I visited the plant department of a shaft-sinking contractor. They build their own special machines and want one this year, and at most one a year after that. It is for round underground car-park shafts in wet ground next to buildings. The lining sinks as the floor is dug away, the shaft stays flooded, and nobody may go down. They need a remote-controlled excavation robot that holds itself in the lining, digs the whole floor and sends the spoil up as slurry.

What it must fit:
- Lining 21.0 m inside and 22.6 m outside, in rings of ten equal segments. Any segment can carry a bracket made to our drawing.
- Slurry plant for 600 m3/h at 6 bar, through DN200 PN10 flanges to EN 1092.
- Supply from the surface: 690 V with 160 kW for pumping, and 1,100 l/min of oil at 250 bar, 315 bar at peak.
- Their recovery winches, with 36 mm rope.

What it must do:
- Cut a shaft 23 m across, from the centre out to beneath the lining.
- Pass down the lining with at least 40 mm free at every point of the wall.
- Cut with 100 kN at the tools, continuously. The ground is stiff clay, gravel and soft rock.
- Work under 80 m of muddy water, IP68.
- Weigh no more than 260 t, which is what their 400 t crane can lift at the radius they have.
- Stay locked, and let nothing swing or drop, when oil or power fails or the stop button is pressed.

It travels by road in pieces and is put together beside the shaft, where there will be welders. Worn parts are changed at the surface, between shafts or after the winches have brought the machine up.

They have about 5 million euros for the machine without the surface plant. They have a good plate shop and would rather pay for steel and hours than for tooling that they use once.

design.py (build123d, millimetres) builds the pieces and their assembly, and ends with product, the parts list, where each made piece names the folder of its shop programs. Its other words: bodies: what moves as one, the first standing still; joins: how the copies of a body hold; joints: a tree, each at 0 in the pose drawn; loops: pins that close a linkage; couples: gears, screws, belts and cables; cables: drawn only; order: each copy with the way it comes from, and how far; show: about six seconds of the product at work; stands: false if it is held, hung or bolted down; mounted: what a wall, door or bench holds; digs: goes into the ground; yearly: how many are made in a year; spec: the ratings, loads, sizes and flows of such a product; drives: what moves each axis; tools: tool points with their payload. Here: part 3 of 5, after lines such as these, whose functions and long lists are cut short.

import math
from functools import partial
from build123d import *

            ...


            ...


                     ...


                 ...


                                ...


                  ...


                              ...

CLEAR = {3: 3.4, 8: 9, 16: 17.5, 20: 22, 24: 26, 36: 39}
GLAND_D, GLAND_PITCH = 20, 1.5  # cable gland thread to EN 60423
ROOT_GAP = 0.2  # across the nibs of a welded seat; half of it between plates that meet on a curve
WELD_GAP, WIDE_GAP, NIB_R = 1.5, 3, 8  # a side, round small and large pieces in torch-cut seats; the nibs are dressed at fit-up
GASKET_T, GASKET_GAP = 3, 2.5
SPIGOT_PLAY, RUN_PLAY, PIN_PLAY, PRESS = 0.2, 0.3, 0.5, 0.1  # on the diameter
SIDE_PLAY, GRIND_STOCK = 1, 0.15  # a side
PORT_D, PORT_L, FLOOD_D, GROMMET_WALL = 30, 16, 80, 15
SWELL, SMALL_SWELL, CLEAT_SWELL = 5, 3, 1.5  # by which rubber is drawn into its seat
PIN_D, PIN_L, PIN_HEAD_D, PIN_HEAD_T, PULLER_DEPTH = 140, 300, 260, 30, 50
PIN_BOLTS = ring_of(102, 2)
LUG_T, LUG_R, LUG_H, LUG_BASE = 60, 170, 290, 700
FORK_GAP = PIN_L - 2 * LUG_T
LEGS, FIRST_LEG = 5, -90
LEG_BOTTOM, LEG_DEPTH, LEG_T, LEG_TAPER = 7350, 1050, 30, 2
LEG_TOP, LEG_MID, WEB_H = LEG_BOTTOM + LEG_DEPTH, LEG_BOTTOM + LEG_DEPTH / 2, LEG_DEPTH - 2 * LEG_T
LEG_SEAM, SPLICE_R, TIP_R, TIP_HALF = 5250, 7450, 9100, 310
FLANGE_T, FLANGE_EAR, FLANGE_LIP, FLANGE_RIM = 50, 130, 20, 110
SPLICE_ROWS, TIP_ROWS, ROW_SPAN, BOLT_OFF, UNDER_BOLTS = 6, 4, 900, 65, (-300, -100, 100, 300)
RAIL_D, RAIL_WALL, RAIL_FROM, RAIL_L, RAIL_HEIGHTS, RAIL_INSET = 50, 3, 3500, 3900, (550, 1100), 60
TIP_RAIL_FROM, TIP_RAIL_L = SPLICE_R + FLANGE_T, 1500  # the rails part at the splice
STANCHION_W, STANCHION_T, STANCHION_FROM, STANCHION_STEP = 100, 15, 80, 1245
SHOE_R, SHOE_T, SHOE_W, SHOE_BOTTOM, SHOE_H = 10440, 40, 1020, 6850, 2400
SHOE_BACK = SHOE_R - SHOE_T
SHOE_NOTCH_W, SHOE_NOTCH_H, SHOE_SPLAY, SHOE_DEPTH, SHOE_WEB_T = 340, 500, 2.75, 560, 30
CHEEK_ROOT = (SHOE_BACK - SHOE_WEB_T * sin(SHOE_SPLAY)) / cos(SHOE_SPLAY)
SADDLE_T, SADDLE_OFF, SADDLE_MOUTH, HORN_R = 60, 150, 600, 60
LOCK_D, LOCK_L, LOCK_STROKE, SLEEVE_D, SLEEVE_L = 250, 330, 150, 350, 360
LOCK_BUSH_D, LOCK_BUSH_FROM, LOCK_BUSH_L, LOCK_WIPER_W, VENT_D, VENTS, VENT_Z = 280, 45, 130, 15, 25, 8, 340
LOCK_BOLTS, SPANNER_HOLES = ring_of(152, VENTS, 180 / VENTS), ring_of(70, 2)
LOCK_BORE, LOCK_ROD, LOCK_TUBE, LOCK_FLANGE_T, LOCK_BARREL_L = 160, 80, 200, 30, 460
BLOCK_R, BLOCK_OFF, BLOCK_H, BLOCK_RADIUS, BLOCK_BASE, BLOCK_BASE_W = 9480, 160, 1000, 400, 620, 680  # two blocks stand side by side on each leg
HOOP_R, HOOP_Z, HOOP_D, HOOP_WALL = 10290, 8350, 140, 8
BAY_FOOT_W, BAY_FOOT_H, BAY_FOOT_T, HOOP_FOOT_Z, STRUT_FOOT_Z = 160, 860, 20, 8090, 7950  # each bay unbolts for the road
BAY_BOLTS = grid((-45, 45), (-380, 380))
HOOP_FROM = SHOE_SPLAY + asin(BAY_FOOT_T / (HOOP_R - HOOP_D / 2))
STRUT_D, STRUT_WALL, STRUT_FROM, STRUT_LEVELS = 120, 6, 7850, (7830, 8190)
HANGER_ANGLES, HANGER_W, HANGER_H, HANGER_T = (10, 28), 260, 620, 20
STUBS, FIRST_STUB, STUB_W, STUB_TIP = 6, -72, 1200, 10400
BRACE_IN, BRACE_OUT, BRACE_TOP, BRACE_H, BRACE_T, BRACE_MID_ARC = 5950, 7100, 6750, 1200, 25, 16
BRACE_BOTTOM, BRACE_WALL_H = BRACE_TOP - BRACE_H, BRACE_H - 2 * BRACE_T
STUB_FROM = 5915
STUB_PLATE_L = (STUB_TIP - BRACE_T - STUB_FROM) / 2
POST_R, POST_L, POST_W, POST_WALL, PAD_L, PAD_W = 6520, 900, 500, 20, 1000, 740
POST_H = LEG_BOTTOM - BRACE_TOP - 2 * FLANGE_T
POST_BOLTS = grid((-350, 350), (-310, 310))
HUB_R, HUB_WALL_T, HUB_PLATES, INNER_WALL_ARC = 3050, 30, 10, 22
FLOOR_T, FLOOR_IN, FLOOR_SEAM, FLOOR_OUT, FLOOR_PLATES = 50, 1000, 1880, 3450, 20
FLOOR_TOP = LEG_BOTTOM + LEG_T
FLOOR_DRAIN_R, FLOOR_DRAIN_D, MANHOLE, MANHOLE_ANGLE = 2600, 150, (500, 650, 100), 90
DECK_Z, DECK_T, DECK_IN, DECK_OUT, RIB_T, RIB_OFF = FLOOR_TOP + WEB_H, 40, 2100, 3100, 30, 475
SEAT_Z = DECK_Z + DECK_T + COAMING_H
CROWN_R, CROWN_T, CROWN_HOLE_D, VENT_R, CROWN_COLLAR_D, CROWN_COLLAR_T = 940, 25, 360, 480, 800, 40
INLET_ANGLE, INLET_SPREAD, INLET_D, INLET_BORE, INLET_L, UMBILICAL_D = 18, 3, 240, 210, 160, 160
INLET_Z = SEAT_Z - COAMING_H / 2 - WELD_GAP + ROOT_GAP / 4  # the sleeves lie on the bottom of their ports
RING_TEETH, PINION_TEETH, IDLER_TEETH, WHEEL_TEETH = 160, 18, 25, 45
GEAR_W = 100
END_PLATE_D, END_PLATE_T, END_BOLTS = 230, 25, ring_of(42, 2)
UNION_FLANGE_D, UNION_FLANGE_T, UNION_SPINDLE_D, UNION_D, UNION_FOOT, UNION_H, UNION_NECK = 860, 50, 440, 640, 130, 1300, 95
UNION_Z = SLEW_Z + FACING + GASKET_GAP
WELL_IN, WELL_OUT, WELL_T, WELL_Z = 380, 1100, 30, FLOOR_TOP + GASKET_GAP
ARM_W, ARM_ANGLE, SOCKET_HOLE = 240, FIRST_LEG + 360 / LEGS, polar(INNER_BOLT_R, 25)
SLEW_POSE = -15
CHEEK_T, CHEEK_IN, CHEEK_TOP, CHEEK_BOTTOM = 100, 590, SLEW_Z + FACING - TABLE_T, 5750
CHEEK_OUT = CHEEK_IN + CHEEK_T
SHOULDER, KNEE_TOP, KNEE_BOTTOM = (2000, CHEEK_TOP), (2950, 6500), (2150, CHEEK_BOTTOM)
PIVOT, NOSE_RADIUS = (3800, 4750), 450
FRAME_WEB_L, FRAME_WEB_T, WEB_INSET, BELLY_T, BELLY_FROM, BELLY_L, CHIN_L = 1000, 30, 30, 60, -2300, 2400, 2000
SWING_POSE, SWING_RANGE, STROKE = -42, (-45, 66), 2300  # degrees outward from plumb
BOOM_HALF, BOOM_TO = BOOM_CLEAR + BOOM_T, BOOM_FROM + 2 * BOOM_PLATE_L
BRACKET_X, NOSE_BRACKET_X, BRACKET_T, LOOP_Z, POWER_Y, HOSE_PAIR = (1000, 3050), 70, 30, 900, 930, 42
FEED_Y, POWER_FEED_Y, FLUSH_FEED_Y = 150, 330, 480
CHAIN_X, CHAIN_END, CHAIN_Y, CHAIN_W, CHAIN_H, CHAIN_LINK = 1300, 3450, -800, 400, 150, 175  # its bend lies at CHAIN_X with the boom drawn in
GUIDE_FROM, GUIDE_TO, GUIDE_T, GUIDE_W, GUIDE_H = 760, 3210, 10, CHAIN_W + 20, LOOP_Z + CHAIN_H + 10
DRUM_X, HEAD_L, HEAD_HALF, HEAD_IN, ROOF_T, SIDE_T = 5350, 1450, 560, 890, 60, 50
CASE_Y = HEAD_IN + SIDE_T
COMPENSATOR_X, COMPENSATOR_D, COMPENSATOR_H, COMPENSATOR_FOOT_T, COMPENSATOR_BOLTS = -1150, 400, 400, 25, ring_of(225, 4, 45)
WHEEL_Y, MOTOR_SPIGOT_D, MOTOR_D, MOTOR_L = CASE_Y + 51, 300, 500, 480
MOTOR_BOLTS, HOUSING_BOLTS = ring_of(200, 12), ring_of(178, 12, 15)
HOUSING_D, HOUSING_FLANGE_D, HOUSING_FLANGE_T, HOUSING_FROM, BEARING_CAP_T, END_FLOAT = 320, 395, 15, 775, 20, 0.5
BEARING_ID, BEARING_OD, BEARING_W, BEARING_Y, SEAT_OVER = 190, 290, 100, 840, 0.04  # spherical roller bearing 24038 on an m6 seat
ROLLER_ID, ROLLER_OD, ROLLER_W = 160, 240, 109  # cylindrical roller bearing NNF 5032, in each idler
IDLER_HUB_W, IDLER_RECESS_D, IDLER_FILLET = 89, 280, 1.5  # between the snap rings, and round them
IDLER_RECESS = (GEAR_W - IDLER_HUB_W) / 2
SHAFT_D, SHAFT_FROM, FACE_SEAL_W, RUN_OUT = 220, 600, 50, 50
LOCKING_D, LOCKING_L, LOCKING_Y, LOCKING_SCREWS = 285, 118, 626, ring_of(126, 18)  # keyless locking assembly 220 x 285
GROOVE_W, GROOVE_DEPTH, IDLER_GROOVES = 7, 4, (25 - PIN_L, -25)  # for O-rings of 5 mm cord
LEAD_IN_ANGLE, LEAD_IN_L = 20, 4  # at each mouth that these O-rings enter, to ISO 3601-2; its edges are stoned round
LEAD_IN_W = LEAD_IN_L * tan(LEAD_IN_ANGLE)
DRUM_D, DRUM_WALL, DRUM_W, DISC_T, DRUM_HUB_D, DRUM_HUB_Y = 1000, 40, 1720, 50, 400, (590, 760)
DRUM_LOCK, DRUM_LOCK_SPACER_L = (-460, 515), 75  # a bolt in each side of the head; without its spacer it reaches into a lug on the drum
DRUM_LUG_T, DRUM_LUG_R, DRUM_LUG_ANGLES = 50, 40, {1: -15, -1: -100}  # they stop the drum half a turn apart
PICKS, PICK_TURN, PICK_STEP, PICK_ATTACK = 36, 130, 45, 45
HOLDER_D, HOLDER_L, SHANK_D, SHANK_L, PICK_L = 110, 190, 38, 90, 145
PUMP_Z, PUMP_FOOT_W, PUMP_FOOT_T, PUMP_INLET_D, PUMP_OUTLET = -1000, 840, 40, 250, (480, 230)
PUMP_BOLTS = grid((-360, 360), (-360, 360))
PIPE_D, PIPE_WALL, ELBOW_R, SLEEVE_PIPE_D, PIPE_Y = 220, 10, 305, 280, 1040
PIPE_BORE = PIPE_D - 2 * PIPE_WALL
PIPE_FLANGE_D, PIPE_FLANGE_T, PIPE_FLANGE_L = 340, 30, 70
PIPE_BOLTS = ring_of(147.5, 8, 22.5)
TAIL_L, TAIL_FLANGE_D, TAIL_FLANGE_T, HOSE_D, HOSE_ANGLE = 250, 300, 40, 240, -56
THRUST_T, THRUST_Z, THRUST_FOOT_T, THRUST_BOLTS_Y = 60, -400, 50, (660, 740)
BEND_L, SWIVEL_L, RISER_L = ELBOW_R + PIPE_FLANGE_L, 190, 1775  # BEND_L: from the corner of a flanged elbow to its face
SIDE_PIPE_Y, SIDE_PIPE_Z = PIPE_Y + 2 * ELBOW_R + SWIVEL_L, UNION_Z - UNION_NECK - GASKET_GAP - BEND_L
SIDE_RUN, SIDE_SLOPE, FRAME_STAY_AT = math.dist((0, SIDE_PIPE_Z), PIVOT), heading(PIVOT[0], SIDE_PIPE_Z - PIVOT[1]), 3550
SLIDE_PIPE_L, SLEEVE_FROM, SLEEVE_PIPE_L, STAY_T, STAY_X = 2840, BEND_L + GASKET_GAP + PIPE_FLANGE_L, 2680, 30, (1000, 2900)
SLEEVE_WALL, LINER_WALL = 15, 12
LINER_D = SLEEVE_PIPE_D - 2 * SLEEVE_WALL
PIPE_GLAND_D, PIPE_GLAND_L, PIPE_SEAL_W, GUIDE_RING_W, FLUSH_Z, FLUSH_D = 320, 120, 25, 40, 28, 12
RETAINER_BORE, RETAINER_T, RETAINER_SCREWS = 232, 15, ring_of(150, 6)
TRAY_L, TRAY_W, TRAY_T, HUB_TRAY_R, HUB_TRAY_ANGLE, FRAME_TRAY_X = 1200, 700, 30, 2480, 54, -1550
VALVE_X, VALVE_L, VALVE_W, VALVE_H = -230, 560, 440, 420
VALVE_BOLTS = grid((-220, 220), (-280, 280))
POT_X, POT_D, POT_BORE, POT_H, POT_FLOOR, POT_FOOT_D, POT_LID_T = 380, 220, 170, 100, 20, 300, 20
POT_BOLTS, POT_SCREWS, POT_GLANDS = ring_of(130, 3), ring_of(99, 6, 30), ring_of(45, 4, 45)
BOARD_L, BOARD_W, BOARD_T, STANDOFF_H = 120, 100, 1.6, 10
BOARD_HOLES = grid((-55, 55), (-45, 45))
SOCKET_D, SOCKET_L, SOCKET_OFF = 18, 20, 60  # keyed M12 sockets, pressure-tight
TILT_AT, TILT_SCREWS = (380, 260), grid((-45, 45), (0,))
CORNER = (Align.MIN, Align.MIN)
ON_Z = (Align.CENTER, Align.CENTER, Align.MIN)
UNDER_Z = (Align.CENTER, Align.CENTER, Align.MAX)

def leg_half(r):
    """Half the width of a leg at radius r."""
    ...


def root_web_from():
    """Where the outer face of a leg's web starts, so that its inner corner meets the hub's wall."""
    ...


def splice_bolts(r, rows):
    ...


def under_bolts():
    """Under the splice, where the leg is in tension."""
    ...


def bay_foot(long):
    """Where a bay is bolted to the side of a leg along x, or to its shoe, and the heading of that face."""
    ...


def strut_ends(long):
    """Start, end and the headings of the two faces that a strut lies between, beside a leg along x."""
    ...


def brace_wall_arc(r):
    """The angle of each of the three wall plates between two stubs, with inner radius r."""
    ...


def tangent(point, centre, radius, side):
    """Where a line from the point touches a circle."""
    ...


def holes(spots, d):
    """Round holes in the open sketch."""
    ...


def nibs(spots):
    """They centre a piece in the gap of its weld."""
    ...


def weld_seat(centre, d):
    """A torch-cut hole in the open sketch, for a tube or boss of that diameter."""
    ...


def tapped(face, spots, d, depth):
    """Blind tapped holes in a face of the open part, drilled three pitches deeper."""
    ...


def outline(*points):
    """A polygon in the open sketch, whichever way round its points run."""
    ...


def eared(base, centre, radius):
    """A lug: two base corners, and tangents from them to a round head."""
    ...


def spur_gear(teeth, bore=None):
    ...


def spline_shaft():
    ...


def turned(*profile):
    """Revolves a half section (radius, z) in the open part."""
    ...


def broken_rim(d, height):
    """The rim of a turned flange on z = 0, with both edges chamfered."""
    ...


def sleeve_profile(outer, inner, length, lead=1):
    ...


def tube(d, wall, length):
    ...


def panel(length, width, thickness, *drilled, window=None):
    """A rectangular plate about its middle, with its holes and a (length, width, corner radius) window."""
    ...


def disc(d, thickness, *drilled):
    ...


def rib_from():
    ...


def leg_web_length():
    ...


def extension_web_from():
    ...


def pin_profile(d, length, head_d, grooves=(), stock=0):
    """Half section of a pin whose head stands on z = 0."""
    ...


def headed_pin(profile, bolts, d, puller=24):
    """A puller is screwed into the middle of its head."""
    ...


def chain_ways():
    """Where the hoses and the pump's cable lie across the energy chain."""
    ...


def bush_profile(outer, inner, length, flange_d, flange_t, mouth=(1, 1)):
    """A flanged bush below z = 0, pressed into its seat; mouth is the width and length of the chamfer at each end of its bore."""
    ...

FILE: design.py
def make_idler():
    with BuildPart() as p:
        add(spur_gear(IDLER_TEETH, ROLLER_OD - SEAT_OVER))
        with Locations((0, 0, 0), (0, 0, GEAR_W - IDLER_RECESS)):
            Cylinder(IDLER_RECESS_D / 2, IDLER_RECESS, align=ON_Z, mode=Mode.SUBTRACT)
        floors = faces().filter_by(Plane.XY).sort_by(Axis.Z)[1:3]
        fillet([floor.outer_wire().edge() for floor in floors], IDLER_FILLET)
    return p.part


def roller_overhang():
    return (ROLLER_W - GEAR_W) / 2


def make_idler_bush():
    """Two of them carry the bearing's inner ring on the pin, and keep it in the middle of the case. The pin's inner O-ring passes through both."""
    flange = WHEEL_Y - CASE_Y - roller_overhang() - END_FLOAT
    with BuildPart() as p:
        turned(*bush_profile(ROLLER_ID + SEAT_OVER, PIN_D + RUN_PLAY, GEAR_W / 2, ROLLER_ID + 30, flange, (LEAD_IN_W, LEAD_IN_L)))
    return p.part


def make_idler_pin():
    return headed_pin(pin_profile(PIN_D, PIN_L, PIN_HEAD_D, IDLER_GROOVES), PIN_BOLTS, 20)


def make_pin_o_ring():
    with BuildPart() as p:
        Torus(PIN_D / 2 - 2, 2.5)
    return p.part


def make_drum_motor():
    """Bought radial piston motor; its face lies on z = 0."""
    with BuildPart() as p:
        turned((110.1, SIDE_T), (MOTOR_SPIGOT_D / 2 - 2, SIDE_T), (MOTOR_SPIGOT_D / 2, SIDE_T - 2), (MOTOR_SPIGOT_D / 2, 0), (MOTOR_D / 2 - 15, 0), (MOTOR_D / 2 - 15, -120),
               (MOTOR_D / 2, -130), (MOTOR_D / 2, -380), (150, -430), (150, -MOTOR_L), (0, -MOTOR_L), (0, -350), (180.1, -350), (180.1, -159.9), (110.1, -159.9))
        with Locations(*MOTOR_BOLTS):
            Cylinder(12, 45, align=UNDER_Z, mode=Mode.SUBTRACT)
        with Locations((0, 0, -MOTOR_L)):
            Cylinder(SOCKET_D / 2, SOCKET_L, align=UNDER_Z)  # of the speed sensor
    return p.part


def motor_shoulder():
    return WHEEL_Y - HEAD_IN


def make_drum_motor_rotor():
    with BuildPart() as p:
        turned((0, -349.9), (180, -349.9), (180, -160), (110, -160), (110, motor_shoulder()), (0, motor_shoulder()))
        with BuildSketch(Plane.XY.offset(motor_shoulder())):
            outline(*spline_shaft())
        extrude(amount=GEAR_W - 1)
        tapped(Plane.XY.offset(motor_shoulder() + GEAR_W - 1), END_BOLTS, 24, 45)
    return p.part


def make_drum_shell():
    return tube(DRUM_D, DRUM_WALL, DRUM_W)


def make_drum_disc():
    bore = DRUM_D / 2 - DRUM_WALL
    with BuildPart() as p:
        with BuildSketch():
            Circle(bore - WIDE_GAP)
            nibs(ring_of(bore - WIDE_GAP, 6, 30))
            Circle(bore - ROOT_GAP / 2, mode=Mode.INTERSECT)
            weld_seat((0, 0), DRUM_HUB_D)
            holes(ring_of(320, 2), FLOOD_D)
        extrude(amount=DISC_T)
    return p.part


def make_drum_hub():
    """Its z runs outward from the middle of the drum: a stop and a pilot for the shaft, then the seat of the locking assembly."""
    (start, end), pilot, seat = DRUM_HUB_Y, (SHAFT_D + SPIGOT_PLAY) / 2, LOCKING_D / 2
    with BuildPart() as p:
        turned((pilot - 10, start), (DRUM_HUB_D / 2 - 2, start), (DRUM_HUB_D / 2, start + 2), (DRUM_HUB_D / 2, end - 2), (DRUM_HUB_D / 2 - 2, end), (seat + 1, end), (seat, end - 3),
               (seat, LOCKING_Y), (pilot + 1, LOCKING_Y), (pilot, LOCKING_Y - 3), (pilot, SHAFT_FROM), (pilot - 10, SHAFT_FROM))
    return p.part


def make_drum_lug():
    """The head's lock bolt enters it while picks are changed."""
    reach, foot = math.hypot(*DRUM_LOCK), DRUM_D / 2 - 20
    with BuildPart() as p:
        with BuildSketch():
            add(eared([(foot, 75), (foot, -75)], (reach, 0), DRUM_LUG_R))
            Circle((DRUM_D + ROOT_GAP) / 2, mode=Mode.SUBTRACT)
            holes([(reach, 0)], CLEAR[36])
        extrude(amount=DRUM_LUG_T)
    return p.part


def make_drum_lock_spacer():
    """Keeps the lock bolt out of the drum's way at work."""
    return tube(60, 10, DRUM_LOCK_SPACER_L)


def make_pick_holder():
    """Its slanted foot lies on the drum."""
    with BuildPart() as p:
        with Locations((0, 0, HOLDER_L)):
            Cylinder(HOLDER_D / 2, HOLDER_L + HOLDER_D, align=UNDER_Z)
            Cylinder(SHANK_D / 2, HOLDER_L + HOLDER_D, align=UNDER_Z, mode=Mode.SUBTRACT)
        split(bisect_by=Plane((0, 0, 0), z_dir=(-sin(PICK_ATTACK), 0, cos(PICK_ATTACK))), keep=Keep.TOP)
    return p.part


def make_pick():
    """Bought round-shank pick with a carbide tip and a spring sleeve; a fork draws it by the groove over its collar."""
    sleeve = (SHANK_D + PRESS) / 2
    with BuildPart() as p:
        turned((0, -SHANK_L), (SHANK_D / 2 - 3, -SHANK_L), (sleeve, 6 - SHANK_L), (sleeve, 0), (42, 0), (42, 18), (25, 22), (25, 36), (32, 38), (32, 55), (14, PICK_L - 25), (11, PICK_L - 14), (0, PICK_L))
    return p.part


def make_slurry_pump():
    """Bought submersible pump: foot on z = 0, outlet toward +x."""
    reach, height = PUMP_OUTLET
    outlet = Plane((reach, 0, height), x_dir=(0, 1, 0), z_dir=(1, 0, 0))
    with BuildPart() as p:
        Box(PUMP_FOOT_W, PUMP_FOOT_W, PUMP_FOOT_T, align=ON_Z)
        turned((0, PUMP_FOOT_T), (260, PUMP_FOOT_T), (330, 110), (330, 350), (250, 430), (250, 620), (220, 650), (220, 1600), (150, 1720), (70, 1720), (70, 1800), (0, 1800))
        with Locations(outlet):
            Cylinder(PIPE_FLANGE_D / 2, 50, align=UNDER_Z)
            Cylinder(PIPE_D / 2 + 10, reach, align=UNDER_Z)
            Cylinder(PIPE_BORE / 2, reach, align=UNDER_Z, mode=Mode.SUBTRACT)
        Cylinder(PUMP_INLET_D / 2, height + 110, align=ON_Z, mode=Mode.SUBTRACT)
        tapped(outlet, PIPE_BOLTS, 20, 40)
        with Locations(*PUMP_BOLTS):
            Cylinder(CLEAR[24] / 2, PUMP_FOOT_T, align=ON_Z, mode=Mode.SUBTRACT)
    return p.part


# ---- Slurry line


def pipe_flange_profile():
    return [(PIPE_BORE / 2, 0), *broken_rim(PIPE_FLANGE_D, PIPE_FLANGE_T), (PIPE_D / 2 + 10, PIPE_FLANGE_T), (PIPE_D / 2, PIPE_FLANGE_L), (PIPE_BORE / 2, PIPE_FLANGE_L)]


def pipe_flange(d):
    with BuildPart() as p:
        turned(*pipe_flange_profile())
        with Locations(*PIPE_BOLTS):
            Cylinder(d / 2, PIPE_FLANGE_T, align=ON_Z, mode=Mode.SUBTRACT)
    return p.part


def make_pipe_flange():
    return pipe_flange(CLEAR[20])


def make_tapped_pipe_flange():
    return pipe_flange(20)


def make_flange_gasket():
    return disc(PIPE_FLANGE_D, GASKET_T, ([(0, 0)], PIPE_BORE), (PIPE_BOLTS, CLEAR[20]))


def make_elbow():
    """Bought long-radius weld elbow: in along z at the origin, out along x."""
    with BuildPart() as p:
        with BuildSketch():
            Circle(PIPE_D / 2)
            Circle(PIPE_BORE / 2, mode=Mode.SUBTRACT)
        revolve(axis=Axis((ELBOW_R, 0, 0), (0, 1, 0)), revolution_arc=90)
    return p.part


def swivel_half(*body):
    """Bought; its axis is z. Under the body an elbow turns to x and ends in a flange."""
    face = Plane((BEND_L, 0, -ELBOW_R), x_dir=(0, 0, 1), z_dir=(-1, 0, 0))
    with BuildPart() as p:
        turned(*body)
        add(Rot(180, 0, 0) * make_elbow())
        add(face * make_pipe_flange())
    return p.part


def make_swivel_inner():
    bore, spindle = PIPE_BORE / 2, PIPE_D / 2 + 20
    return swivel_half((bore, 0), (spindle, 0), (spindle, 60), (spindle + 15, 60), (spindle + 15, 110), (spindle, 110), (spindle, SWIVEL_L - 40), (bore, SWIVEL_L - 40))


def make_swivel_outer():
    bore, spindle, body, top = PIPE_BORE / 2, PIPE_D / 2 + 20.1, PIPE_FLANGE_D / 2, SWIVEL_L - 20
    race = [(spindle, SWIVEL_L - 59.9), (spindle + 15, SWIVEL_L - 59.9), (spindle + 15, SWIVEL_L - 110.1), (spindle, SWIVEL_L - 110.1)]
    return swivel_half((bore, 0), (spindle, 0), (body, 30), (body, top), (spindle, top), *race, (spindle, 39.9), (bore, 39.9))


def cross_flange_y():
    """The face between the frame's two spools."""
    return SIDE_PIPE_Y - BEND_L - GASKET_GAP


def side_pipe_length():
    return SIDE_RUN - 2 * BEND_L - GASKET_GAP


def make_cross_pipe():
    return tube(PIPE_D, PIPE_WALL, cross_flange_y() - BEND_L)


def make_side_pipe():
    return tube(PIPE_D, PIPE_WALL, side_pipe_length())


def make_riser():
    return tube(PIPE_D, PIPE_WALL, RISER_L)


def make_outlet_pipe():
    return tube(PIPE_D, PIPE_WALL, PIPE_Y - ELBOW_R - PUMP_OUTLET[0] - GASKET_GAP - PIPE_FLANGE_L)


def make_link_pipe():
    return tube(PIPE_D, PIPE_WALL, -PUMP_Z - 2 * ELBOW_R)


def make_sliding_pipe():
    return tube(PIPE_D, PIPE_WALL, SLIDE_PIPE_L)


def make_sleeve_pipe():
    return tube(SLEEVE_PIPE_D, SLEEVE_WALL, SLEEVE_PIPE_L)


def make_sleeve_flange():
    """The liner is drawn through its bore."""
    with BuildPart() as p:
        turned(*sleeve_profile(PIPE_FLANGE_D, LINER_D + 2 * SIDE_PLAY, PIPE_FLANGE_L))
        tapped(Plane.XY.offset(PIPE_FLANGE_L), PIPE_BOLTS, 20, 40)
    return p.part


def make_sleeve_liner():
    """It is drawn in through a die and swells tight. It leaves 3 round the sliding pipe, which the flushing water keeps free of sand."""
    return tube(LINER_D, LINER_WALL, SLEEVE_PIPE_L + PIPE_FLANGE_L)


def gland_floor():
    return PIPE_GLAND_L - PIPE_SEAL_W - GUIDE_RING_W - 1


def make_pipe_gland():
    bore, seat = PIPE_D / 2 + 3, PIPE_D / 2 + 15
    with BuildPart() as p:
        turned((bore, 0), *broken_rim(PIPE_GLAND_D, PIPE_GLAND_L), (seat + 1, PIPE_GLAND_L), (seat, PIPE_GLAND_L - 3), (seat, gland_floor()), (bore, gland_floor()))
        tapped(Plane.XY.offset(PIPE_GLAND_L), RETAINER_SCREWS, 8, 18)
        with Locations((0, PIPE_GLAND_D / 2, FLUSH_Z)):
            Cylinder(FLUSH_D / 2, PIPE_GLAND_D / 2, rotation=(90, 0, 0), mode=Mode.SUBTRACT)
    return p.part


def make_flush_nipple():
    """Bought, with a non-return valve."""
    with BuildPart() as p:
        turned((FLUSH_D / 2, 0), (18, 0), (18, 40), (13, 40), (13, 60), (FLUSH_D / 2, 60))
    return p.part


def make_guide_ring():
    with BuildPart() as p:
        turned(*sleeve_profile(PIPE_D + 30 - SPIGOT_PLAY, PIPE_D + 1, GUIDE_RING_W))
    return p.part


def make_seal_retainer():
    return disc(PIPE_GLAND_D - 2, RETAINER_T, ([(0, 0)], RETAINER_BORE), (RETAINER_SCREWS, CLEAR[8]))


def make_pipe_seal():
    """Bought; the sliding pipe squeezes it from 18 to 15."""
    return tube(PIPE_D + 31, 18, PIPE_SEAL_W)


def make_thrust_stay():
    """Takes the thrust of the sliding pipe to the head, past the pump."""
    roof, edge, end = PUMP_OUTLET[1], CASE_Y - PIPE_Y, THRUST_BOLTS_Y[0] - PIPE_Y - 50
    with BuildPart() as p:
        with BuildSketch():
            add(eared([(roof, edge - 150), (roof, edge)], (0, 0), PIPE_D / 2 + 50))
            with Locations((roof - THRUST_FOOT_T, end)):
                Rectangle(THRUST_FOOT_T, edge - end - 50, align=CORNER)
            fillet(vertices().filter_by_position(Axis.X, roof - THRUST_FOOT_T - 1, roof - THRUST_FOOT_T + 1).sort_by(Axis.Y)[-1], 20)
            weld_seat((0, 0), PIPE_D)
        extrude(amount=THRUST_T)
        with BuildSketch(Plane.YZ.offset(roof)):
            with Locations(*[(y - PIPE_Y, THRUST_T / 2) for y in THRUST_BOLTS_Y]):
                Circle(CLEAR[24] / 2)
        extrude(amount=-THRUST_FOOT_T, mode=Mode.SUBTRACT)
    return p.part


def make_hose_tail():
    bore, spigot = PIPE_BORE / 2 - 10, PIPE_BORE / 2
    grooves = [point for z in range(80, TAIL_L - 30, 40) for point in ((spigot, z), (spigot - 3, z), (spigot - 3, z + 15), (spigot, z + 15))]
    with BuildPart() as p:
        turned((spigot, 0), *broken_rim(TAIL_FLANGE_D, TAIL_FLANGE_T), (spigot, TAIL_FLANGE_T), *grooves,
               (spigot, TAIL_L - 10), (spigot - 3, TAIL_L), (bore, TAIL_L), (bore, TAIL_FLANGE_T))
    return p.part


def make_hose_end():
    """The length of the slurry hose that lies on a tail; the rest of that hose is among the cables"""
    return tube(HOSE_D, (HOSE_D - PIPE_BORE + SWELL) / 2, TAIL_L - TAIL_FLANGE_T)


def make_hose_clamp():
    """One shell of a bought safety clamp, drawn tight, 3 into the hose's wall; its lip hooks behind the tail's collar."""
    # Its four bolts are not drawn
    grip, lip, collar_r, end = HOSE_D / 2 - 3, PIPE_D / 2 + 6, TAIL_FLANGE_D / 2 + 1, TAIL_L - 20
    with BuildPart() as p:
        turned((lip, -15), (collar_r + 12, -15), (collar_r + 12, TAIL_FLANGE_T + 15), (grip + 15, TAIL_FLANGE_T + 30), (grip + 15, end), (grip, end),
               (grip, TAIL_FLANGE_T + 1), (collar_r, TAIL_FLANGE_T + 1), (collar_r, 0), (lip, 0))
        with Locations(*[(0, y, end) for y in (-grip - 30, grip + 30)]):
            Box(50, 40, end - TAIL_FLANGE_T - 30, align=UNDER_Z)  # lugs for the bolts
        split(bisect_by=Plane.YZ.offset(4), keep=Keep.TOP)
    return p.part


def make_boom_pipe_stay():
    with BuildPart() as p:
        with BuildSketch():
            add(eared(grid((-260, 260), (BOOM_HALF - PIPE_Y,)), (0, 0), SLEEVE_PIPE_D / 2 + 50))
            weld_seat((0, 0), SLEEVE_PIPE_D)
        extrude(amount=STAY_T)
    return p.part


def make_frame_pipe_stay():
    """A link seal steadies the pipe in it; with that taken out, the pipe's flange passes."""
    half = CROWN_HOLE_D / 2 + 50
    with BuildPart() as p:
        with BuildSketch():
            Rectangle(2 * half, SIDE_PIPE_Y - CHEEK_OUT, align=(Align.CENTER, Align.MAX))
            Circle(half)
            holes([(0, 0)], CROWN_HOLE_D)
        extrude(amount=CROWN_T)
    return p.part


# ---- Valve boxes and electronics


def make_tray():
    return panel(TRAY_L, TRAY_W, TRAY_T, (shifted(VALVE_BOLTS, VALVE_X), 20), (shifted(POT_BOLTS, POT_X), 16), (shifted(TILT_SCREWS, *TILT_AT), 8))


def make_valve_box():
    """Bought: proportional valves, each with its own pressure limiter and transducers, in an oil-filled, pressure-compensated case."""
    with BuildPart() as p:
        Box(VALVE_L, TRAY_W - 60, 35, align=ON_Z)
        Box(VALVE_L, VALVE_W, VALVE_H - 30, align=ON_Z)
        with Locations((0, 0, VALVE_H - 30)):
            Box(VALVE_L + 30, VALVE_W + 30, 30, align=ON_Z)
        with Locations(*VALVE_BOLTS):
            Cylinder(CLEAR[20] / 2, 35, align=ON_Z, mode=Mode.SUBTRACT)
    return p.part


def make_electronics_pot():
    with BuildPart() as p:
        turned((0, 0), (POT_FOOT_D / 2, 0), (POT_FOOT_D / 2, 25), (POT_D / 2, 25), (POT_D / 2, POT_H), (POT_BORE / 2 + 1.5, POT_H), (POT_BORE / 2, POT_H - 4), (POT_BORE / 2, POT_FLOOR), (0, POT_FLOOR))
        tapped(Plane.XY.offset(POT_H), POT_SCREWS, 8, 14)
        tapped(Plane.XY.offset(POT_FLOOR), BOARD_HOLES, 3, 8)
        with Locations(*POT_BOLTS):
            Cylinder(CLEAR[16] / 2, 25, align=ON_Z, mode=Mode.SUBTRACT)
    return p.part


def make_pot_lid():
    spigot, groove = POT_BORE / 2 - 0.1, POT_BORE / 2 - 4
    with BuildPart() as p:
        turned((0, -18), (spigot - 1, -18), (spigot, -17), (spigot, -14), (groove, -14), (groove, -7), (spigot, -7), (spigot, 0), (POT_D / 2, 0), (POT_D / 2, POT_LID_T), (0, POT_LID_T))
        with Locations(*POT_SCREWS):
            Cylinder(CLEAR[8] / 2, POT_LID_T, align=ON_Z, mode=Mode.SUBTRACT)
        with Locations(*POT_GLANDS):
            Cylinder(GLAND_D / 2, 2 * POT_LID_T, mode=Mode.SUBTRACT)
    return p.part


def make_lid_o_ring():
    with BuildPart() as p:
        Torus(POT_BORE / 2 - 2, 2.5)
    return p.part


def make_penetrator():
    """Bought pressure-tight cable entry."""
    with BuildPart() as p:
        with BuildSketch():
            RegularPolygon(15, 6, major_radius=False)
        extrude(amount=12)
        Cylinder(12, 35, align=ON_Z)
        Cylinder(GLAND_D / 2, 20, align=UNDER_Z)
        Cylinder(6, 80, mode=Mode.SUBTRACT)
    return p.part


def make_valve_board():
    with BuildPart() as p:
        with BuildSketch():
            Rectangle(BOARD_L, BOARD_W)
            holes(BOARD_HOLES, 3.2)
        extrude(amount=BOARD_T)
    return p.part


def make_standoff():
    with BuildPart() as p:
        with BuildSketch():
            RegularPolygon(2.75, 6, major_radius=False)
        extrude(amount=STANDOFF_H)
        Cylinder(1.5, 6, align=UNDER_Z)
        with Locations((0, 0, STANDOFF_H)):
            Cylinder(1.5, 7, align=UNDER_Z, mode=Mode.SUBTRACT)
    return p.part


def make_inclinometer():
    with BuildPart() as p:
        Box(110, 60, 12, align=ON_Z)
        Box(66, 60, 45, align=ON_Z)
        with Locations(*TILT_SCREWS):
            Cylinder(CLEAR[8] / 2, 12, align=ON_Z, mode=Mode.SUBTRACT)
    return p.part


# ---- Standard screws
HEX_HEADS = {16: (24, 10), 20: (30, 12.5), 24: (36, 15), 36: (55, 22.5)}  # across flats, height
CAP_HEADS = {3: (5.5, 3, 2.5), 8: (13, 8, 6)}  # diameter, height, key


def make_bolt(d, length):
    flats, height = HEX_HEADS[d]
    with BuildPart() as p:
        with BuildSketch():
            RegularPolygon(flats / 2, 6, major_radius=False)
        extrude(amount=height)
        Cylinder(d / 2, length, align=UNDER_Z)
    return p.part


def make_cap_screw(d, length):
    head, height, key = CAP_HEADS[d]
    with BuildPart() as p:
        Cylinder(head / 2, height, align=ON_Z)
        Cylinder(d / 2, length, align=UNDER_Z)
        with BuildSketch(Plane.XY.offset(height)):
            RegularPolygon(key / 2, 6, major_radius=False)
        extrude(amount=-height / 2, mode=Mode.SUBTRACT)
    return p.part


# ---- Where each copy lies, what it is joined to, and the step at which it goes on
# Bolts go in on thread locker, which also seals those in open holes
places, bodies, joins, joints, couples, loops, drives = {}, {"hub": []}, [], [], [], [], []
X, Y, UP = (1, 0, 0), (0, 1, 0), (0, 0, 1)
BACK, SIDE, DOWN = (-1, 0, 0), (0, -1, 0), (0, 0, -1)
FLIP = Rot(180, 0, 0)


def at(x=0, y=0, z=0, along=X, normal=UP):
    return Plane((x, y, z), x_dir=along, z_dir=normal).location


def turn(a, z=0):
    return Pos(0, 0, z) * Rot(0, 0, a)


def across(x, y=0, z=0):
    """A plate square to x, its thickness from x on."""
    return at(x, y, z, Y, X)


def standing(x, y, z, way, thickness, side):
    """An upright plate along a heading; its thickness lies to the left (1), to the right (-1) or on both sides (0)."""
    back = thickness * (1 + side) / 2
    return at(x - back * sin(way), y + back * cos(way), z, (cos(way), sin(way), 0), (sin(way), -cos(way), 0))


def spanning(a, b, start, inset, side):
    """A plate across y, along the edge from a to b (x, z), set in to its left (1) or right (-1)."""
    dx, dz = polar(1, heading(b[0] - a[0], b[1] - a[1]))
    nx, nz = -dz * side, dx * side
    return at(a[0] + dx * start + nx * inset, 0, a[1] + dz * start + nz * inset, (dx, 0, dz), (nx, 0, nz))


def spot(frame, x=0, y=0, z=0):
    return [round(v, 3) for v in (frame * Pos(x, y, z)).position]


def way(frame, v):
    return [round(c, 7) for c in (frame * Pos(*v)).position - frame.position]


def join(how, firsts, *others):
    """Joins the lists copy by copy; the shorter one repeats."""
    for seconds in others:
        for k in range(max(len(firsts), len(seconds))):
            joins.append([firsts[k % len(firsts)], seconds[k % len(seconds)], how])


def weld_run(line):
    for a, b in zip(line, line[1:]):
        weld(a, b)


def weld(firsts, *others):  # MAG; plate edges are bevelled by hand, and bores in line are welded on a mandrel
    join("weld", firsts, *others)


def shift(names, by=1):
    return names[by:] + names[:by]

class Bench:
    """A sub-assembly, with a frame of its own."""

    def __init__(self, name, frame=Location(), body="hub"):
        self.name, self.frame, self.body, self.steps = name, frame, body, []

    def place(self, piece, where, body=None):
        places.setdefault(piece, []).append(self.frame * where)
        bodies.setdefault(body or self.body, []).append(f"{piece}-{len(places[piece])}")
        return bodies[body or self.body][-1]

    def step(self, names, source=UP, travel=3000, path=None):
        move = {"path": [way(self.frame, v) for v in path]} if path else {"from": way(self.frame, source), "travel": travel}
        self.steps.append({"put": names, **move} if self.steps else {"put": names})
        return names

    def put(self, piece, *wheres, source=UP, travel=3000, body=None):
        return self.step([self.place(piece, where, body) for where in wheres], source, travel)

    def put_round(self, piece, wheres, source=UP, odd=(None, None)):
        """Plates that close a ring go on in turns, so that no two neighbours go on together; odd is (number, piece) of one that differs."""
        names = [self.place(odd[1] if k == odd[0] else piece, where) for k, where in enumerate(wheres)]
        count = len(names) // 2 * 2
        for some in (names[0:count:2], names[1:count:2], names[count:]):
            if some:
                self.step(some, source)
        return names

    def unit(self, where, *parts, source=UP, travel=3000, path=None):
        """The (piece, body) parts of one bought unit."""
        return self.step([self.place(piece, where, body) for piece, body in parts], source, travel, path)

    def bolt(self, piece, face, spots, body=None, way_in=()):
        """Screws whose heads bear on the face's z = 0; way_in lists further moves, from the face outward."""
        out = (0, 0, int(piece.rpartition("x")[2]) + 10)
        return self.step([self.place(piece, face * Pos(x, y), body) for x, y in spots], path=[way(face, move) for move in (out, *way_in)])

    def bolt_flange(self, flange, body=None, aside=300, further=((), ())):
        for s, more in zip((1, -1), further):
            self.bolt("Bolt M20x60", flange * Pos(0, 0, PIPE_FLANGE_T), PIPE_BOLTS[::s][:4], body, way_in=[(0, aside * s, 0), *more])

    def cleat(self, piece, where, plate, travel=200):
        join("press", plate, self.put(piece, where, source=way(where, UP), travel=travel))

    def bracket_cleats(self, face, bracket, telescope_ways):
        """Those of one hose bracket; the telescope's lines pass it at these places."""
        for piece, y in (("Hose cleat", FEED_Y), ("Cable cleat", POWER_FEED_Y), ("Flush cleat", FLUSH_FEED_Y), *[("Telescope cleat", y) for y in telescope_ways]):
            self.cleat(piece, face * Pos(y, LOOP_Z), bracket)

    def grommet(self, piece, where, plate, *path):
        """A grommet whose barb lies on the plate's far face; the path leads out from the near one."""
        join("snap", plate, self.step([self.place(piece, where)], path=[way(where, (0, 0, 100)), *path]))

    def ports(self, piece, face, spots, *way_in):
        self.step([self.place(piece, face * Pos(x, y)) for x, y in spots], path=[way(face, (0, 0, 40)), *way_in])

    def link_seal(self, piece, where, seat):
        """A chain of rubber links, closed round a pipe in its hole; it is drawn as one ring"""
        seal = self.place(piece, where)
        self.steps.append({"put": [seal], "in_place": "opened"})
        join("press", seat, [seal])

    def compensator(self, foot):
        self.put("Compensator", foot, travel=1200)
        self.bolt("Bolt M16x50", foot * Pos(0, 0, COMPENSATOR_FOOT_T), COMPENSATOR_BOLTS, way_in=[(0, 0, 1200)])

    def anchor(self, where, source):
        """An end of the energy chain, with the cleats that hold its lines."""
        plate = self.put("Chain anchor", where, source=source, travel=300)
        for piece, (x, y) in zip(("Hose cleat", "Cable cleat"), chain_ways()):
            self.cleat(piece, where * Pos(x, y), plate)
        return plate

    def pin(self, face, body=None, piece="Pin"):
        self.put(piece, face, source=way(face, UP), travel=PIN_L + 20, body=body)
        self.bolt("Bolt M20x60", face * Pos(0, 0, PIN_HEAD_T), PIN_BOLTS, body)

    def fit(self, other, source=UP, travel=3000, path=None):
        self.steps.append({"group": other.name, "steps": other.steps})
        self.step(["@" + other.name], source, travel, path)


def hinge(name, on, frame, axis=UP, **more):
    joints.append({"name": name, "type": "hinge", "on": on, "moves": name, "at": spot(frame), "axis": way(frame, axis), **more})


def slide(name, on, frame, axis, span):
    joints.append({"name": name, "type": "slide", "on": on, "moves": name, "at": spot(frame), "axis": way(frame, axis), "range": span})


LEG_ANGLES = [FIRST_LEG + 360 * k / LEGS for k in range(LEGS)]
BAY_ANGLES = [a + 180 / LEGS for a in LEG_ANGLES]
HUB_ANGLES = [FIRST_LEG + 360 * k / HUB_PLATES for k in range(HUB_PLATES)]
FRAME = turn(SLEW_POSE)
BOOM = FRAME * at(PIVOT[0], 0, PIVOT[1], (sin(SWING_POSE), 0, -cos(SWING_POSE)), (cos(SWING_POSE), 0, sin(SWING_POSE)))
HEAD = BOOM * Pos(DRUM_X, 0, 0)
HUB_TRAY = turn(HUB_TRAY_ANGLE) * at(HUB_TRAY_R, 0, DECK_Z + DECK_T, SIDE)
FRAME_TRAY = at(FRAME_TRAY_X, 0, CHEEK_BOTTOM + BELLY_T, BACK)
CROWN_FLANGE_Z = UNION_Z + UNION_H + 2 * (GASKET_GAP + PIPE_FLANGE_L) + RISER_L
UNDER_FLANGE = Pos(0, 0, -GASKET_GAP)
CROWN_TAIL = across(ELBOW_R, 0, BEND_L)
SIDE_LINE = Pos(0, SIDE_PIPE_Y, SIDE_PIPE_Z) * Rot(0, SIDE_SLOPE, 0)  # its x runs down the side pipe, to the boom's pivot
WELL, LOCK_FACE = turn(ARM_ANGLE, WELL_Z), at(SHOE_R, 0, LEG_MID, Y, BACK)
WELL_TOP = WELL * Pos(0, 0, WELL_T)
FIXED_ANCHOR, MOVING_ANCHOR = across(GUIDE_TO, CHAIN_Y, LOOP_Z), across(CHAIN_END, CHAIN_Y)
NOSE_WEB = spanning(KNEE_TOP, tangent(KNEE_TOP, PIVOT, NOSE_RADIUS, -1), 30, WEB_INSET, -1)
NOSE_BRACKET = NOSE_WEB * FLIP * Pos(NOSE_BRACKET_X, 0, -BOOM_HALF)  # it stands on the web as the others do on the boom


def build_hub(machine):
    level = FLOOR_TOP - FLOOR_T
    inner = machine.put_round("Drive floor", [turn(a, level) for a in BAY_ANGLES])
    floor = machine.put_round("Floor sector", [turn(FIRST_LEG + 360 * k / FLOOR_PLATES, level) for k in range(FLOOR_PLATES)])
    weld(inner, shift(inner), floor[1::4], floor[2::4], floor[3::4])
    weld(floor, shift(floor))
    leg_walls = machine.put("Hub leg wall", *[turn(a, FLOOR_TOP) for a in LEG_ANGLES])
    walls = machine.step([machine.place("Manhole wall" if a == MANHOLE_ANGLE else "Hub wall", turn(a, FLOOR_TOP)) for a in BAY_ANGLES])
    weld(leg_walls, floor[0::4], walls, shift(walls, -1))
    weld(walls, floor[1::4], floor[2::4], floor[3::4])
    inner_walls = machine.put("Hub inner wall", *[turn(a + 180 / HUB_PLATES, FLOOR_TOP) for a in HUB_ANGLES])
    weld(inner_walls, floor[1::2])
    ribs = machine.put("Hub rib", *[turn(a) * standing(rib_from(), s * RIB_OFF, LEG_MID, 0, RIB_T, s) for s in (1, -1) for a in LEG_ANGLES])
    weld(ribs, floor[1::4] + shift(floor[3::4], -1), inner_walls[0::2] + shift(inner_walls[1::2], -1), leg_walls)
    deck = machine.put_round("Deck sector", [turn(a, DECK_Z) for a in HUB_ANGLES])
    weld(deck, shift(deck), inner_walls, shift(inner_walls, -1))
    weld(deck[0::2], leg_walls, ribs)
    weld(deck[1::2], walls)
    weld(machine.put("Tray", HUB_TRAY), [deck[HUB_ANGLES.index(HUB_TRAY_ANGLE)]])
    coaming = machine.put_round("Coaming", [turn(a, DECK_Z + DECK_T) for a in HUB_ANGLES], odd=(HUB_ANGLES.index(INLET_ANGLE), "Inlet coaming"))
    weld(coaming, deck, shift(coaming))
    for s in (-1, 1):
        port = inlet(s)
        weld(machine.put("Inlet sleeve", port, source=way(port, UP), travel=300), ["Inlet coaming-1"])
    brackets = machine.put("Coaming rib", *[turn(a) * standing(HUB_R, 0, DECK_Z + DECK_T, 0, RIB_T, 0) for a in HUB_ANGLES])
    weld(brackets, coaming, deck)
    seats = machine.put_round("Lid seat", [turn(a, SEAT_Z) for a in HUB_ANGLES])
    weld(seats, coaming, brackets, shift(seats))
    return floor, deck


def inlet(s):
    return turn(INLET_ANGLE + s * INLET_SPREAD) * across(HUB_R - INLET_L / 2, 0, INLET_Z)


def leg_webs(bench, piece, r):
    return bench.put(piece, *[standing(r, s * leg_half(r), LEG_MID, -s * LEG_TAPER, LEG_T, -s) for s in (1, -1)])


def build_leg(machine, k, floor, deck):
    """The part of a leg that is welded to the hub, and the bolted extension."""
    frame, top = turn(LEG_ANGLES[k]), Pos(0, 0, LEG_TOP - LEG_T)
    leg = Bench(f"leg {k + 1}", frame)
    bottoms = leg.put("Leg root bottom", Pos(0, 0, LEG_BOTTOM)) + leg.put("Leg plate", Pos(0, 0, LEG_BOTTOM))
    diaphragm = leg.put("Leg diaphragm", across(POST_R, 0, LEG_MID))
    roots = leg_webs(leg, "Leg web", root_web_from())
    webs = leg_webs(leg, "Leg web", root_web_from() + leg_web_length() * cos(LEG_TAPER))
    tops = leg.put("Leg root top", top) + leg.put("Leg plate", top)
    weld(roots, webs, bottoms[:1], tops[:1])
    weld(webs, bottoms[1:], tops[1:])
    weld([bottoms[0], tops[0]], [bottoms[1], tops[1]])
    weld(diaphragm, bottoms[1:])
    weld(leg.put("Splice flange", across(SPLICE_R - FLANGE_T, 0, LEG_MID), source=X, travel=200), bottoms[1:], tops[1:], webs)
    weld(leg.put("Leg pad", Pos(POST_R, 0, LEG_BOTTOM - FLANGE_T), source=DOWN, travel=200), bottoms[1:])
    machine.fit(leg, way(frame, X), 1000)
    weld(roots, [f"Hub leg wall-{k + 1}"], [floor[4 * k]])
    weld([bottoms[0], tops[0]], [floor[4 * k], deck[2 * k]])

    extension = Bench(f"extension {k + 1}", frame)
    plates = extension.put("Extension plate", Pos(0, 0, LEG_BOTTOM))
    sides = leg_webs(extension, "Extension web", extension_web_from())
    plates = plates + extension.put("Extension plate", top)
    weld(sides, plates[:1], plates[1:])
    weld(extension.put("Tapped splice flange", across(SPLICE_R, 0, LEG_MID), source=BACK, travel=200), plates, sides)
    weld(extension.put("Tip flange", across(TIP_R - FLANGE_T, 0, LEG_MID), source=X, travel=200), plates, sides)
    machine.fit(extension, way(frame, X), 500)
    machine.bolt("Bolt M36x90", frame * at(SPLICE_R - FLANGE_T, 0, LEG_MID, Y, BACK), splice_bolts(SPLICE_R, SPLICE_ROWS) + [(x, -y) for x, y in under_bolts()])
    return tops + plates[1:]


def build_tip(machine, k):
    """The leg's tip with its shoe, lock sleeve and rope block."""
    frame, start = turn(LEG_ANGLES[k]), TIP_R + FLANGE_T
    tip = Bench(f"tip {k + 1}", frame)
    plates = tip.put("Open tip plate", Pos(start, 0, LEG_BOTTOM))
    diaphragm = tip.put("Lock diaphragm", across(SHOE_R - SLEEVE_L + 100, 0, LEG_MID))
    webs = tip.put("Tip web", *[standing(start, s * TIP_HALF, LEG_MID, 0, LEG_T, -s) for s in (1, -1)])
    plates = plates + tip.put("Tip plate", Pos(start, 0, LEG_TOP - LEG_T))
    weld(webs, plates[:1], plates[1:], diaphragm)
    face = tip.put("Shoe face", across(SHOE_BACK, 0, SHOE_BOTTOM), source=X, travel=200)
    weld(face, plates, webs)
    weld(tip.put("Lock sleeve", LOCK_FACE, source=X, travel=500), face, diaphragm)
    weld(tip.put("Tapped tip flange", across(TIP_R, 0, LEG_MID), source=BACK, travel=200), plates, webs)
    ribs = [tip.step([tip.place("Shoe rib", Pos(SHOE_BACK, 0, z))], path=[(-100, 0, 0), (0, 0, lift)])[0] for z, lift in ((LEG_BOTTOM - SHOE_WEB_T, -600), (LEG_TOP, 900))]
    weld(ribs, plates, face)
    saddle = tip.put("Shoe saddle", across(SHOE_BACK - SADDLE_OFF - SADDLE_T, 0, SHOE_BOTTOM), source=DOWN, travel=600)
    weld(saddle, ribs[:1])
    cheeks = [tip.put("Shoe cheek", standing(*polar(CHEEK_ROOT, s * SHOE_SPLAY), SHOE_BOTTOM, s * SHOE_SPLAY, SHOE_WEB_T, -s), source=(0, s, 0), travel=300)[0] for s in (1, -1)]
    weld(cheeks, face, saddle, ribs[:1], ribs[1:])
    base = tip.put("Block base", Pos(BLOCK_R, 0, LEG_TOP))
    weld(base, plates[1:])
    for y in (-BLOCK_OFF, BLOCK_OFF):
        block = tip.put("Block cheek", *[standing(BLOCK_R, y + s * FORK_GAP / 2, LEG_TOP + BLOCK_H, 0, LUG_T, s) for s in (1, -1)])
        weld(base, block)
        weld(tip.put("Rope keeper", at(BLOCK_R, y - FORK_GAP / 2, LEG_TOP + BLOCK_H, DOWN, Y), travel=900), block)
    machine.fit(tip, way(frame, X), 500)
    machine.bolt("Bolt M36x90", frame * at(TIP_R - FLANGE_T, 0, LEG_MID, Y, BACK), splice_bolts(TIP_R, TIP_ROWS))


def fit_out_leg(machine, k):
    """Sheaves, lock and hose transit go in when the fixed frame is welded and painted."""
    frame, locked = turn(LEG_ANGLES[k]), f"lock {k + 1}"
    face = frame * LOCK_FACE
    for s, hand in ((1, "left"), (-1, "right")):
        sheave, axle = f"{hand} sheave {k + 1}", frame * at(BLOCK_R, s * BLOCK_OFF, LEG_TOP + BLOCK_H, normal=(0, s, 0))
        machine.put("Rope sheave", axle, travel=900, body=sheave)
        machine.pin(axle * Pos(0, 0, PIN_L / 2), piece="Load pin")
        hinge(sheave, "hub", axle)
    cylinder = machine.unit(face * Pos(0, 0, SLEEVE_L), ("Lock barrel", "hub"), ("Lock rod", locked), path=[way(frame, (-350, 0, 0)), (0, 0, -1500)])
    machine.bolt("Bolt M20x60", face * Pos(0, 0, SLEEVE_L + LOCK_FLANGE_T), LOCK_BOLTS, way_in=[(0, 0, 500), (0, 1500, 0)])
    for piece, z in (("Lock bush", LOCK_BUSH_FROM), ("Lock wiper", LOCK_BUSH_FROM - LOCK_WIPER_W)):
        join("press", [f"Lock sleeve-{k + 1}"], machine.put(piece, face * Pos(0, 0, z), source=way(frame, X), travel=200))
    machine.put("Lock bolt", face, source=way(frame, X), travel=SLEEVE_L, body=locked)
    machine.cleat("Leg transit", frame * at(HUB_R - 5, 0, LEG_MID, Y, BACK), [f"Hub leg wall-{k + 1}"], 1500)
    slide(locked, "hub", face, DOWN, [0, LOCK_STROKE])
    drives.append({"joint": locked, "by": cylinder, "rated": 500_000, "peak": 630_000, "speed": 10, "brake": True})  # 160 bore at 250 and 315 bar; the brake is a check valve


def build_bay(machine, k):
    """Tube ring, struts and hangers from one leg to the next, on four feet that are shimmed and bolted to the legs' sides and the shoes."""
    bay, feet, arc_feet, hangers = Bench(f"bay {k + 1}"), [], [], []
    hands = [turn(LEG_ANGLES[k]), turn(LEG_ANGLES[k] + 360 / LEGS) * FLIP]
    for long, piece, height, levels in ((0, "Short strut", HOOP_FOOT_Z, STRUT_LEVELS[:1]), (1, "Long strut", STRUT_FOOT_Z, STRUT_LEVELS)):
        (a, b), (root, lie) = strut_ends(long)[:2], bay_foot(long)
        feet += [Pos(0, 0, height) * hand * standing(*root, 0, lie, BAY_FOOT_T, 1) for hand in hands]
        plates = bay.put("Bay foot", *feet[-2:])
        struts = [bay.put(piece, *[Pos(0, 0, z) * hand * Pos(*a) * Rot(0, 0, heading(b[0] - a[0], b[1] - a[1])) for hand in hands]) for z in levels]
        angles = [LEG_ANGLES[k] + HANGER_ANGLES[long], LEG_ANGLES[k] + 360 / LEGS - HANGER_ANGLES[long]]
        hangers.append(bay.put("Hanger", *[standing(*polar(HOOP_R, a), HOOP_Z, a, HANGER_T, 0) for a in angles]))
        weld(plates, *struts)
        weld(hangers[-1], *struts)
        arc_feet = arc_feet or plates
    arcs = bay.put_round("Hoop arc", [Pos(0, 0, HOOP_Z) * hand * Rot(0, 0, HOOP_FROM) for hand in hands])
    weld(arcs, arc_feet, *hangers)
    weld(arcs[:1], arcs[1:])
    machine.fit(bay, UP, 2000)
    for face, aside in zip((foot * FLIP for foot in feet), (-400, -400, 400, 400)):
        machine.bolt("Bolt M24x60", face, BAY_BOLTS, way_in=[(aside, 0, 0), way(face.inverse(), (0, 0, 2500))])


def build_rails(machine, k, tops):
    """Two on each side of a leg, before and behind the splice, where their ends stay open to flood; gives each handrail with its other end."""
    ends = []
    for s, hand in ((1, "left"), (-1, "right")):
        for piece, start, length, end in (("Handrail", RAIL_FROM, RAIL_L, FLIP), ("Tip handrail", TIP_RAIL_FROM, TIP_RAIL_L, Pos(0, 0, TIP_RAIL_L))):
            line = turn(LEG_ANGLES[k]) * Pos(start, s * (leg_half(start) - RAIL_INSET), LEG_TOP) * Rot(0, 0, -s * LEG_TAPER)
            rail, stations = Bench(f"{hand} {piece.lower()} {k + 1}", line), range(STANCHION_FROM, length, STANCHION_STEP)
            posts = rail.put("Stanchion", *[across(x) for x in stations])
            levels = [across(0, 0, h) for h in RAIL_HEIGHTS]
            for name, level in zip(rail.put(piece, *levels, source=X, travel=length + 100), levels):
                weld(posts, [name])
                ends.append((name, line * level * end))
            machine.fit(rail, UP, 1500)
            weld(posts, [tops[(start + x > LEG_SEAM) + (start + x > SPLICE_R)] for x in stations])
    return ends


def plug_rails(machine, ends):
    for some in (ends[k:k + 2] for k in range(0, len(ends), 2)):
        plugs = machine.put("Rail plug", *[where for name, where in some], source=way(some[0][1], UP), travel=30)
        join("press", [name for name, where in some], plugs)  # by their ribs, which are not drawn


def build_brace(machine):
    brace = Bench("ring brace")
    stubs = [turn(FIRST_STUB + 360 * k / STUBS) for k in range(STUBS)]
    starts = (STUB_FROM, STUB_FROM + STUB_PLATE_L)

    def skin(z):
        inner, outer = [brace.put("Stub plate", *[stub * Pos(x, 0, z) for stub in stubs]) for x in starts]
        ends = brace.put("Brace end plate", *[stub * hand for hand in (Pos(0, 0, z), Pos(0, 0, z + BRACE_T) * FLIP) for stub in stubs])
        middles = brace.put("Brace plate", *[stub * turn(180 / STUBS, z) for stub in stubs])
        weld(inner, outer, ends)
        weld(middles, ends[:STUBS], shift(ends[STUBS:]))
        return inner, outer, ends[:STUBS], middles, shift(ends[STUBS:])

    bottom = skin(BRACE_BOTTOM)
    middle = BRACE_BOTTOM + BRACE_H / 2
    webs = [brace.put("Stub web", *[stub * standing(x, s * STUB_W / 2, middle, 0, BRACE_T, -s) for s in (1, -1) for stub in stubs]) for x in starts]
    weld(*webs)
    walls = []
    for piece, r in (("Brace inner wall", BRACE_IN), ("Brace outer wall", BRACE_OUT - BRACE_T)):
        pitch = brace_wall_arc(r) + math.degrees(ROOT_GAP / 2 / r)
        walls.append([brace.put(piece, *[stub * turn(180 / STUBS + pitch * k, BRACE_BOTTOM + BRACE_T) for stub in stubs]) for k in (-1, 0, 1)])
        weld(walls[-1][1], walls[-1][0], walls[-1][2])
        weld(walls[-1][0] + walls[-1][2], webs[0][:STUBS] + shift(webs[0][STUBS:]))
    top = skin(BRACE_TOP - BRACE_T)
    for plates in (bottom, top):
        for k, plate in enumerate(plates):
            weld(plate, *([webs[k]] if k < 2 else [wall[k - 2] for wall in walls]))
    for k, x in enumerate((STUB_FROM - BRACE_T, STUB_TIP - BRACE_T)):
        weld(brace.put("Stub cap", *[stub * across(x, 0, middle) for stub in stubs]), bottom[k], top[k], webs[k])
    posts = brace.put("Post", *[turn(a) * Pos(POST_R, 0, BRACE_TOP) for a in LEG_ANGLES])
    for post, a in zip(posts, LEG_ANGLES):
        bay, rest = divmod((a - FIRST_STUB) % 360, 360 / STUBS)
        weld([post], [top[2 + (rest > (360 / STUBS - BRACE_MID_ARC) / 2) + (rest > (360 / STUBS + BRACE_MID_ARC) / 2)][int(bay)]])
    weld(brace.put("Post flange", *[turn(a) * Pos(POST_R, 0, BRACE_TOP + POST_H) for a in LEG_ANGLES]), posts)
    machine.fit(brace, DOWN, 1000)
    for a in LEG_ANGLES:
        machine.bolt("Bolt M36x90", turn(a) * Pos(POST_R, 0, BRACE_TOP + POST_H) * FLIP, POST_BOLTS, way_in=[(-1500, 0, 0), (0, 0, 2000)])


def build_controls(bench, tray, source):
    """A valve box and an electronics pot on their tray."""
    top, way_in = tray * Pos(0, 0, TRAY_T), [(0, 0, 200), (2500, 0, 0) if source == BACK else (0, 0, 1000)]
    bench.put("Valve box", top * Pos(VALVE_X, 0), source=source, travel=2000)
    bench.bolt("Bolt M20x60", top * Pos(VALVE_X, 0, 35), VALVE_BOLTS, way_in=way_in)
    pot = Bench(f"{bench.body} electronics", bench.frame * top * Pos(POT_X, 0), bench.body)
    pot.put("Electronics pot", Pos())
    pot.put("Standoff", *[Pos(x, y, POT_FLOOR) for x, y in BOARD_HOLES], travel=100)
    pot.put("Valve board", Pos(0, 0, POT_FLOOR + STANDOFF_H), travel=100)
    pot.bolt("Screw M3x6", Pos(0, 0, POT_FLOOR + STANDOFF_H + BOARD_T), BOARD_HOLES)
    lid = Bench(f"{bench.body} pot lid", pot.frame * Pos(0, 0, POT_H), bench.body)
    join("press", lid.put("Pot lid", Pos()), lid.put("Lid O-ring", Pos(0, 0, -10.5), source=DOWN, travel=20))
    lid.put("Penetrator", *[Pos(x, y, POT_LID_T) for x, y in POT_GLANDS], travel=40)
    pot.fit(lid, UP, 50)
    pot.bolt("Screw M8x30", Pos(0, 0, POT_H + POT_LID_T), POT_SCREWS)
    bench.fit(pot, source, 2000)
    bench.bolt("Bolt M16x50", top * Pos(POT_X, 0, 25), POT_BOLTS, way_in=way_in)


def fork(bench, x, y, z, along, source):
    """Two lugs round a cylinder's eye."""
    return bench.put("Lug", *[at(x, y + dy, z, along, Y) for dy in (-PIN_L / 2, FORK_GAP / 2)], source=source, travel=500)


def build_frame_pipe(frame):
    """From the union to the swivel, in two spools that unbolt when they are worn or blocked."""
    bend, neck, middle = Bench("union bend", FRAME, "slew"), at(0, 0, SIDE_PIPE_Z + BEND_L, Y, DOWN), at(0, cross_flange_y(), SIDE_PIPE_Z, X, SIDE)
    weld_run([bend.put("Pipe flange", neck),
              bend.put("Elbow", neck * Pos(0, 0, PIPE_FLANGE_L), source=DOWN, travel=100),
              bend.put("Cross pipe", at(0, ELBOW_R, SIDE_PIPE_Z, normal=Y), source=Y, travel=100),
              bend.put("Pipe flange", middle, source=Y, travel=100)])
    frame.put("Flange gasket", neck * UNDER_FLANGE, source=DOWN, travel=200)
    frame.fit(bend, path=[(0, 0, -170), (0, 1500, 0)])
    frame.bolt_flange(neck, aside=200, further=([(0, 0, 350), (0, 1700, 0), (0, 2400, 2300)], [(0, 0, 350), (0, -3000, 0)]))
    run, down = Bench("side run", FRAME * SIDE_LINE, "slew"), way(SIDE_LINE, X)
    weld_run([run.put("Spool flange", at(0, -BEND_L, 0, BACK, Y) * Rot(0, 0, -SIDE_SLOPE)),
              run.put("Elbow", at(0, -ELBOW_R, 0, X, Y), source=Y, travel=100),
              run.put("Side pipe", across(ELBOW_R), source=X, travel=100),
              run.put("Spool flange", at(SIDE_RUN - BEND_L - GASKET_GAP, 0, 0, Y, BACK), source=X, travel=100)])
    frame.put("Flange gasket", middle * UNDER_FLANGE, source=Y, travel=300)
    frame.fit(run, path=[tuple(-400 * c for c in down), (0, 1500, 0)])
    frame.bolt_flange(middle, aside=120, further=([(0, 0, -1500)], [(0, -600, 0)]))
    frame.link_seal("Pipe steady", SIDE_LINE * across(FRAME_STAY_AT), ["Frame pipe stay-1"])
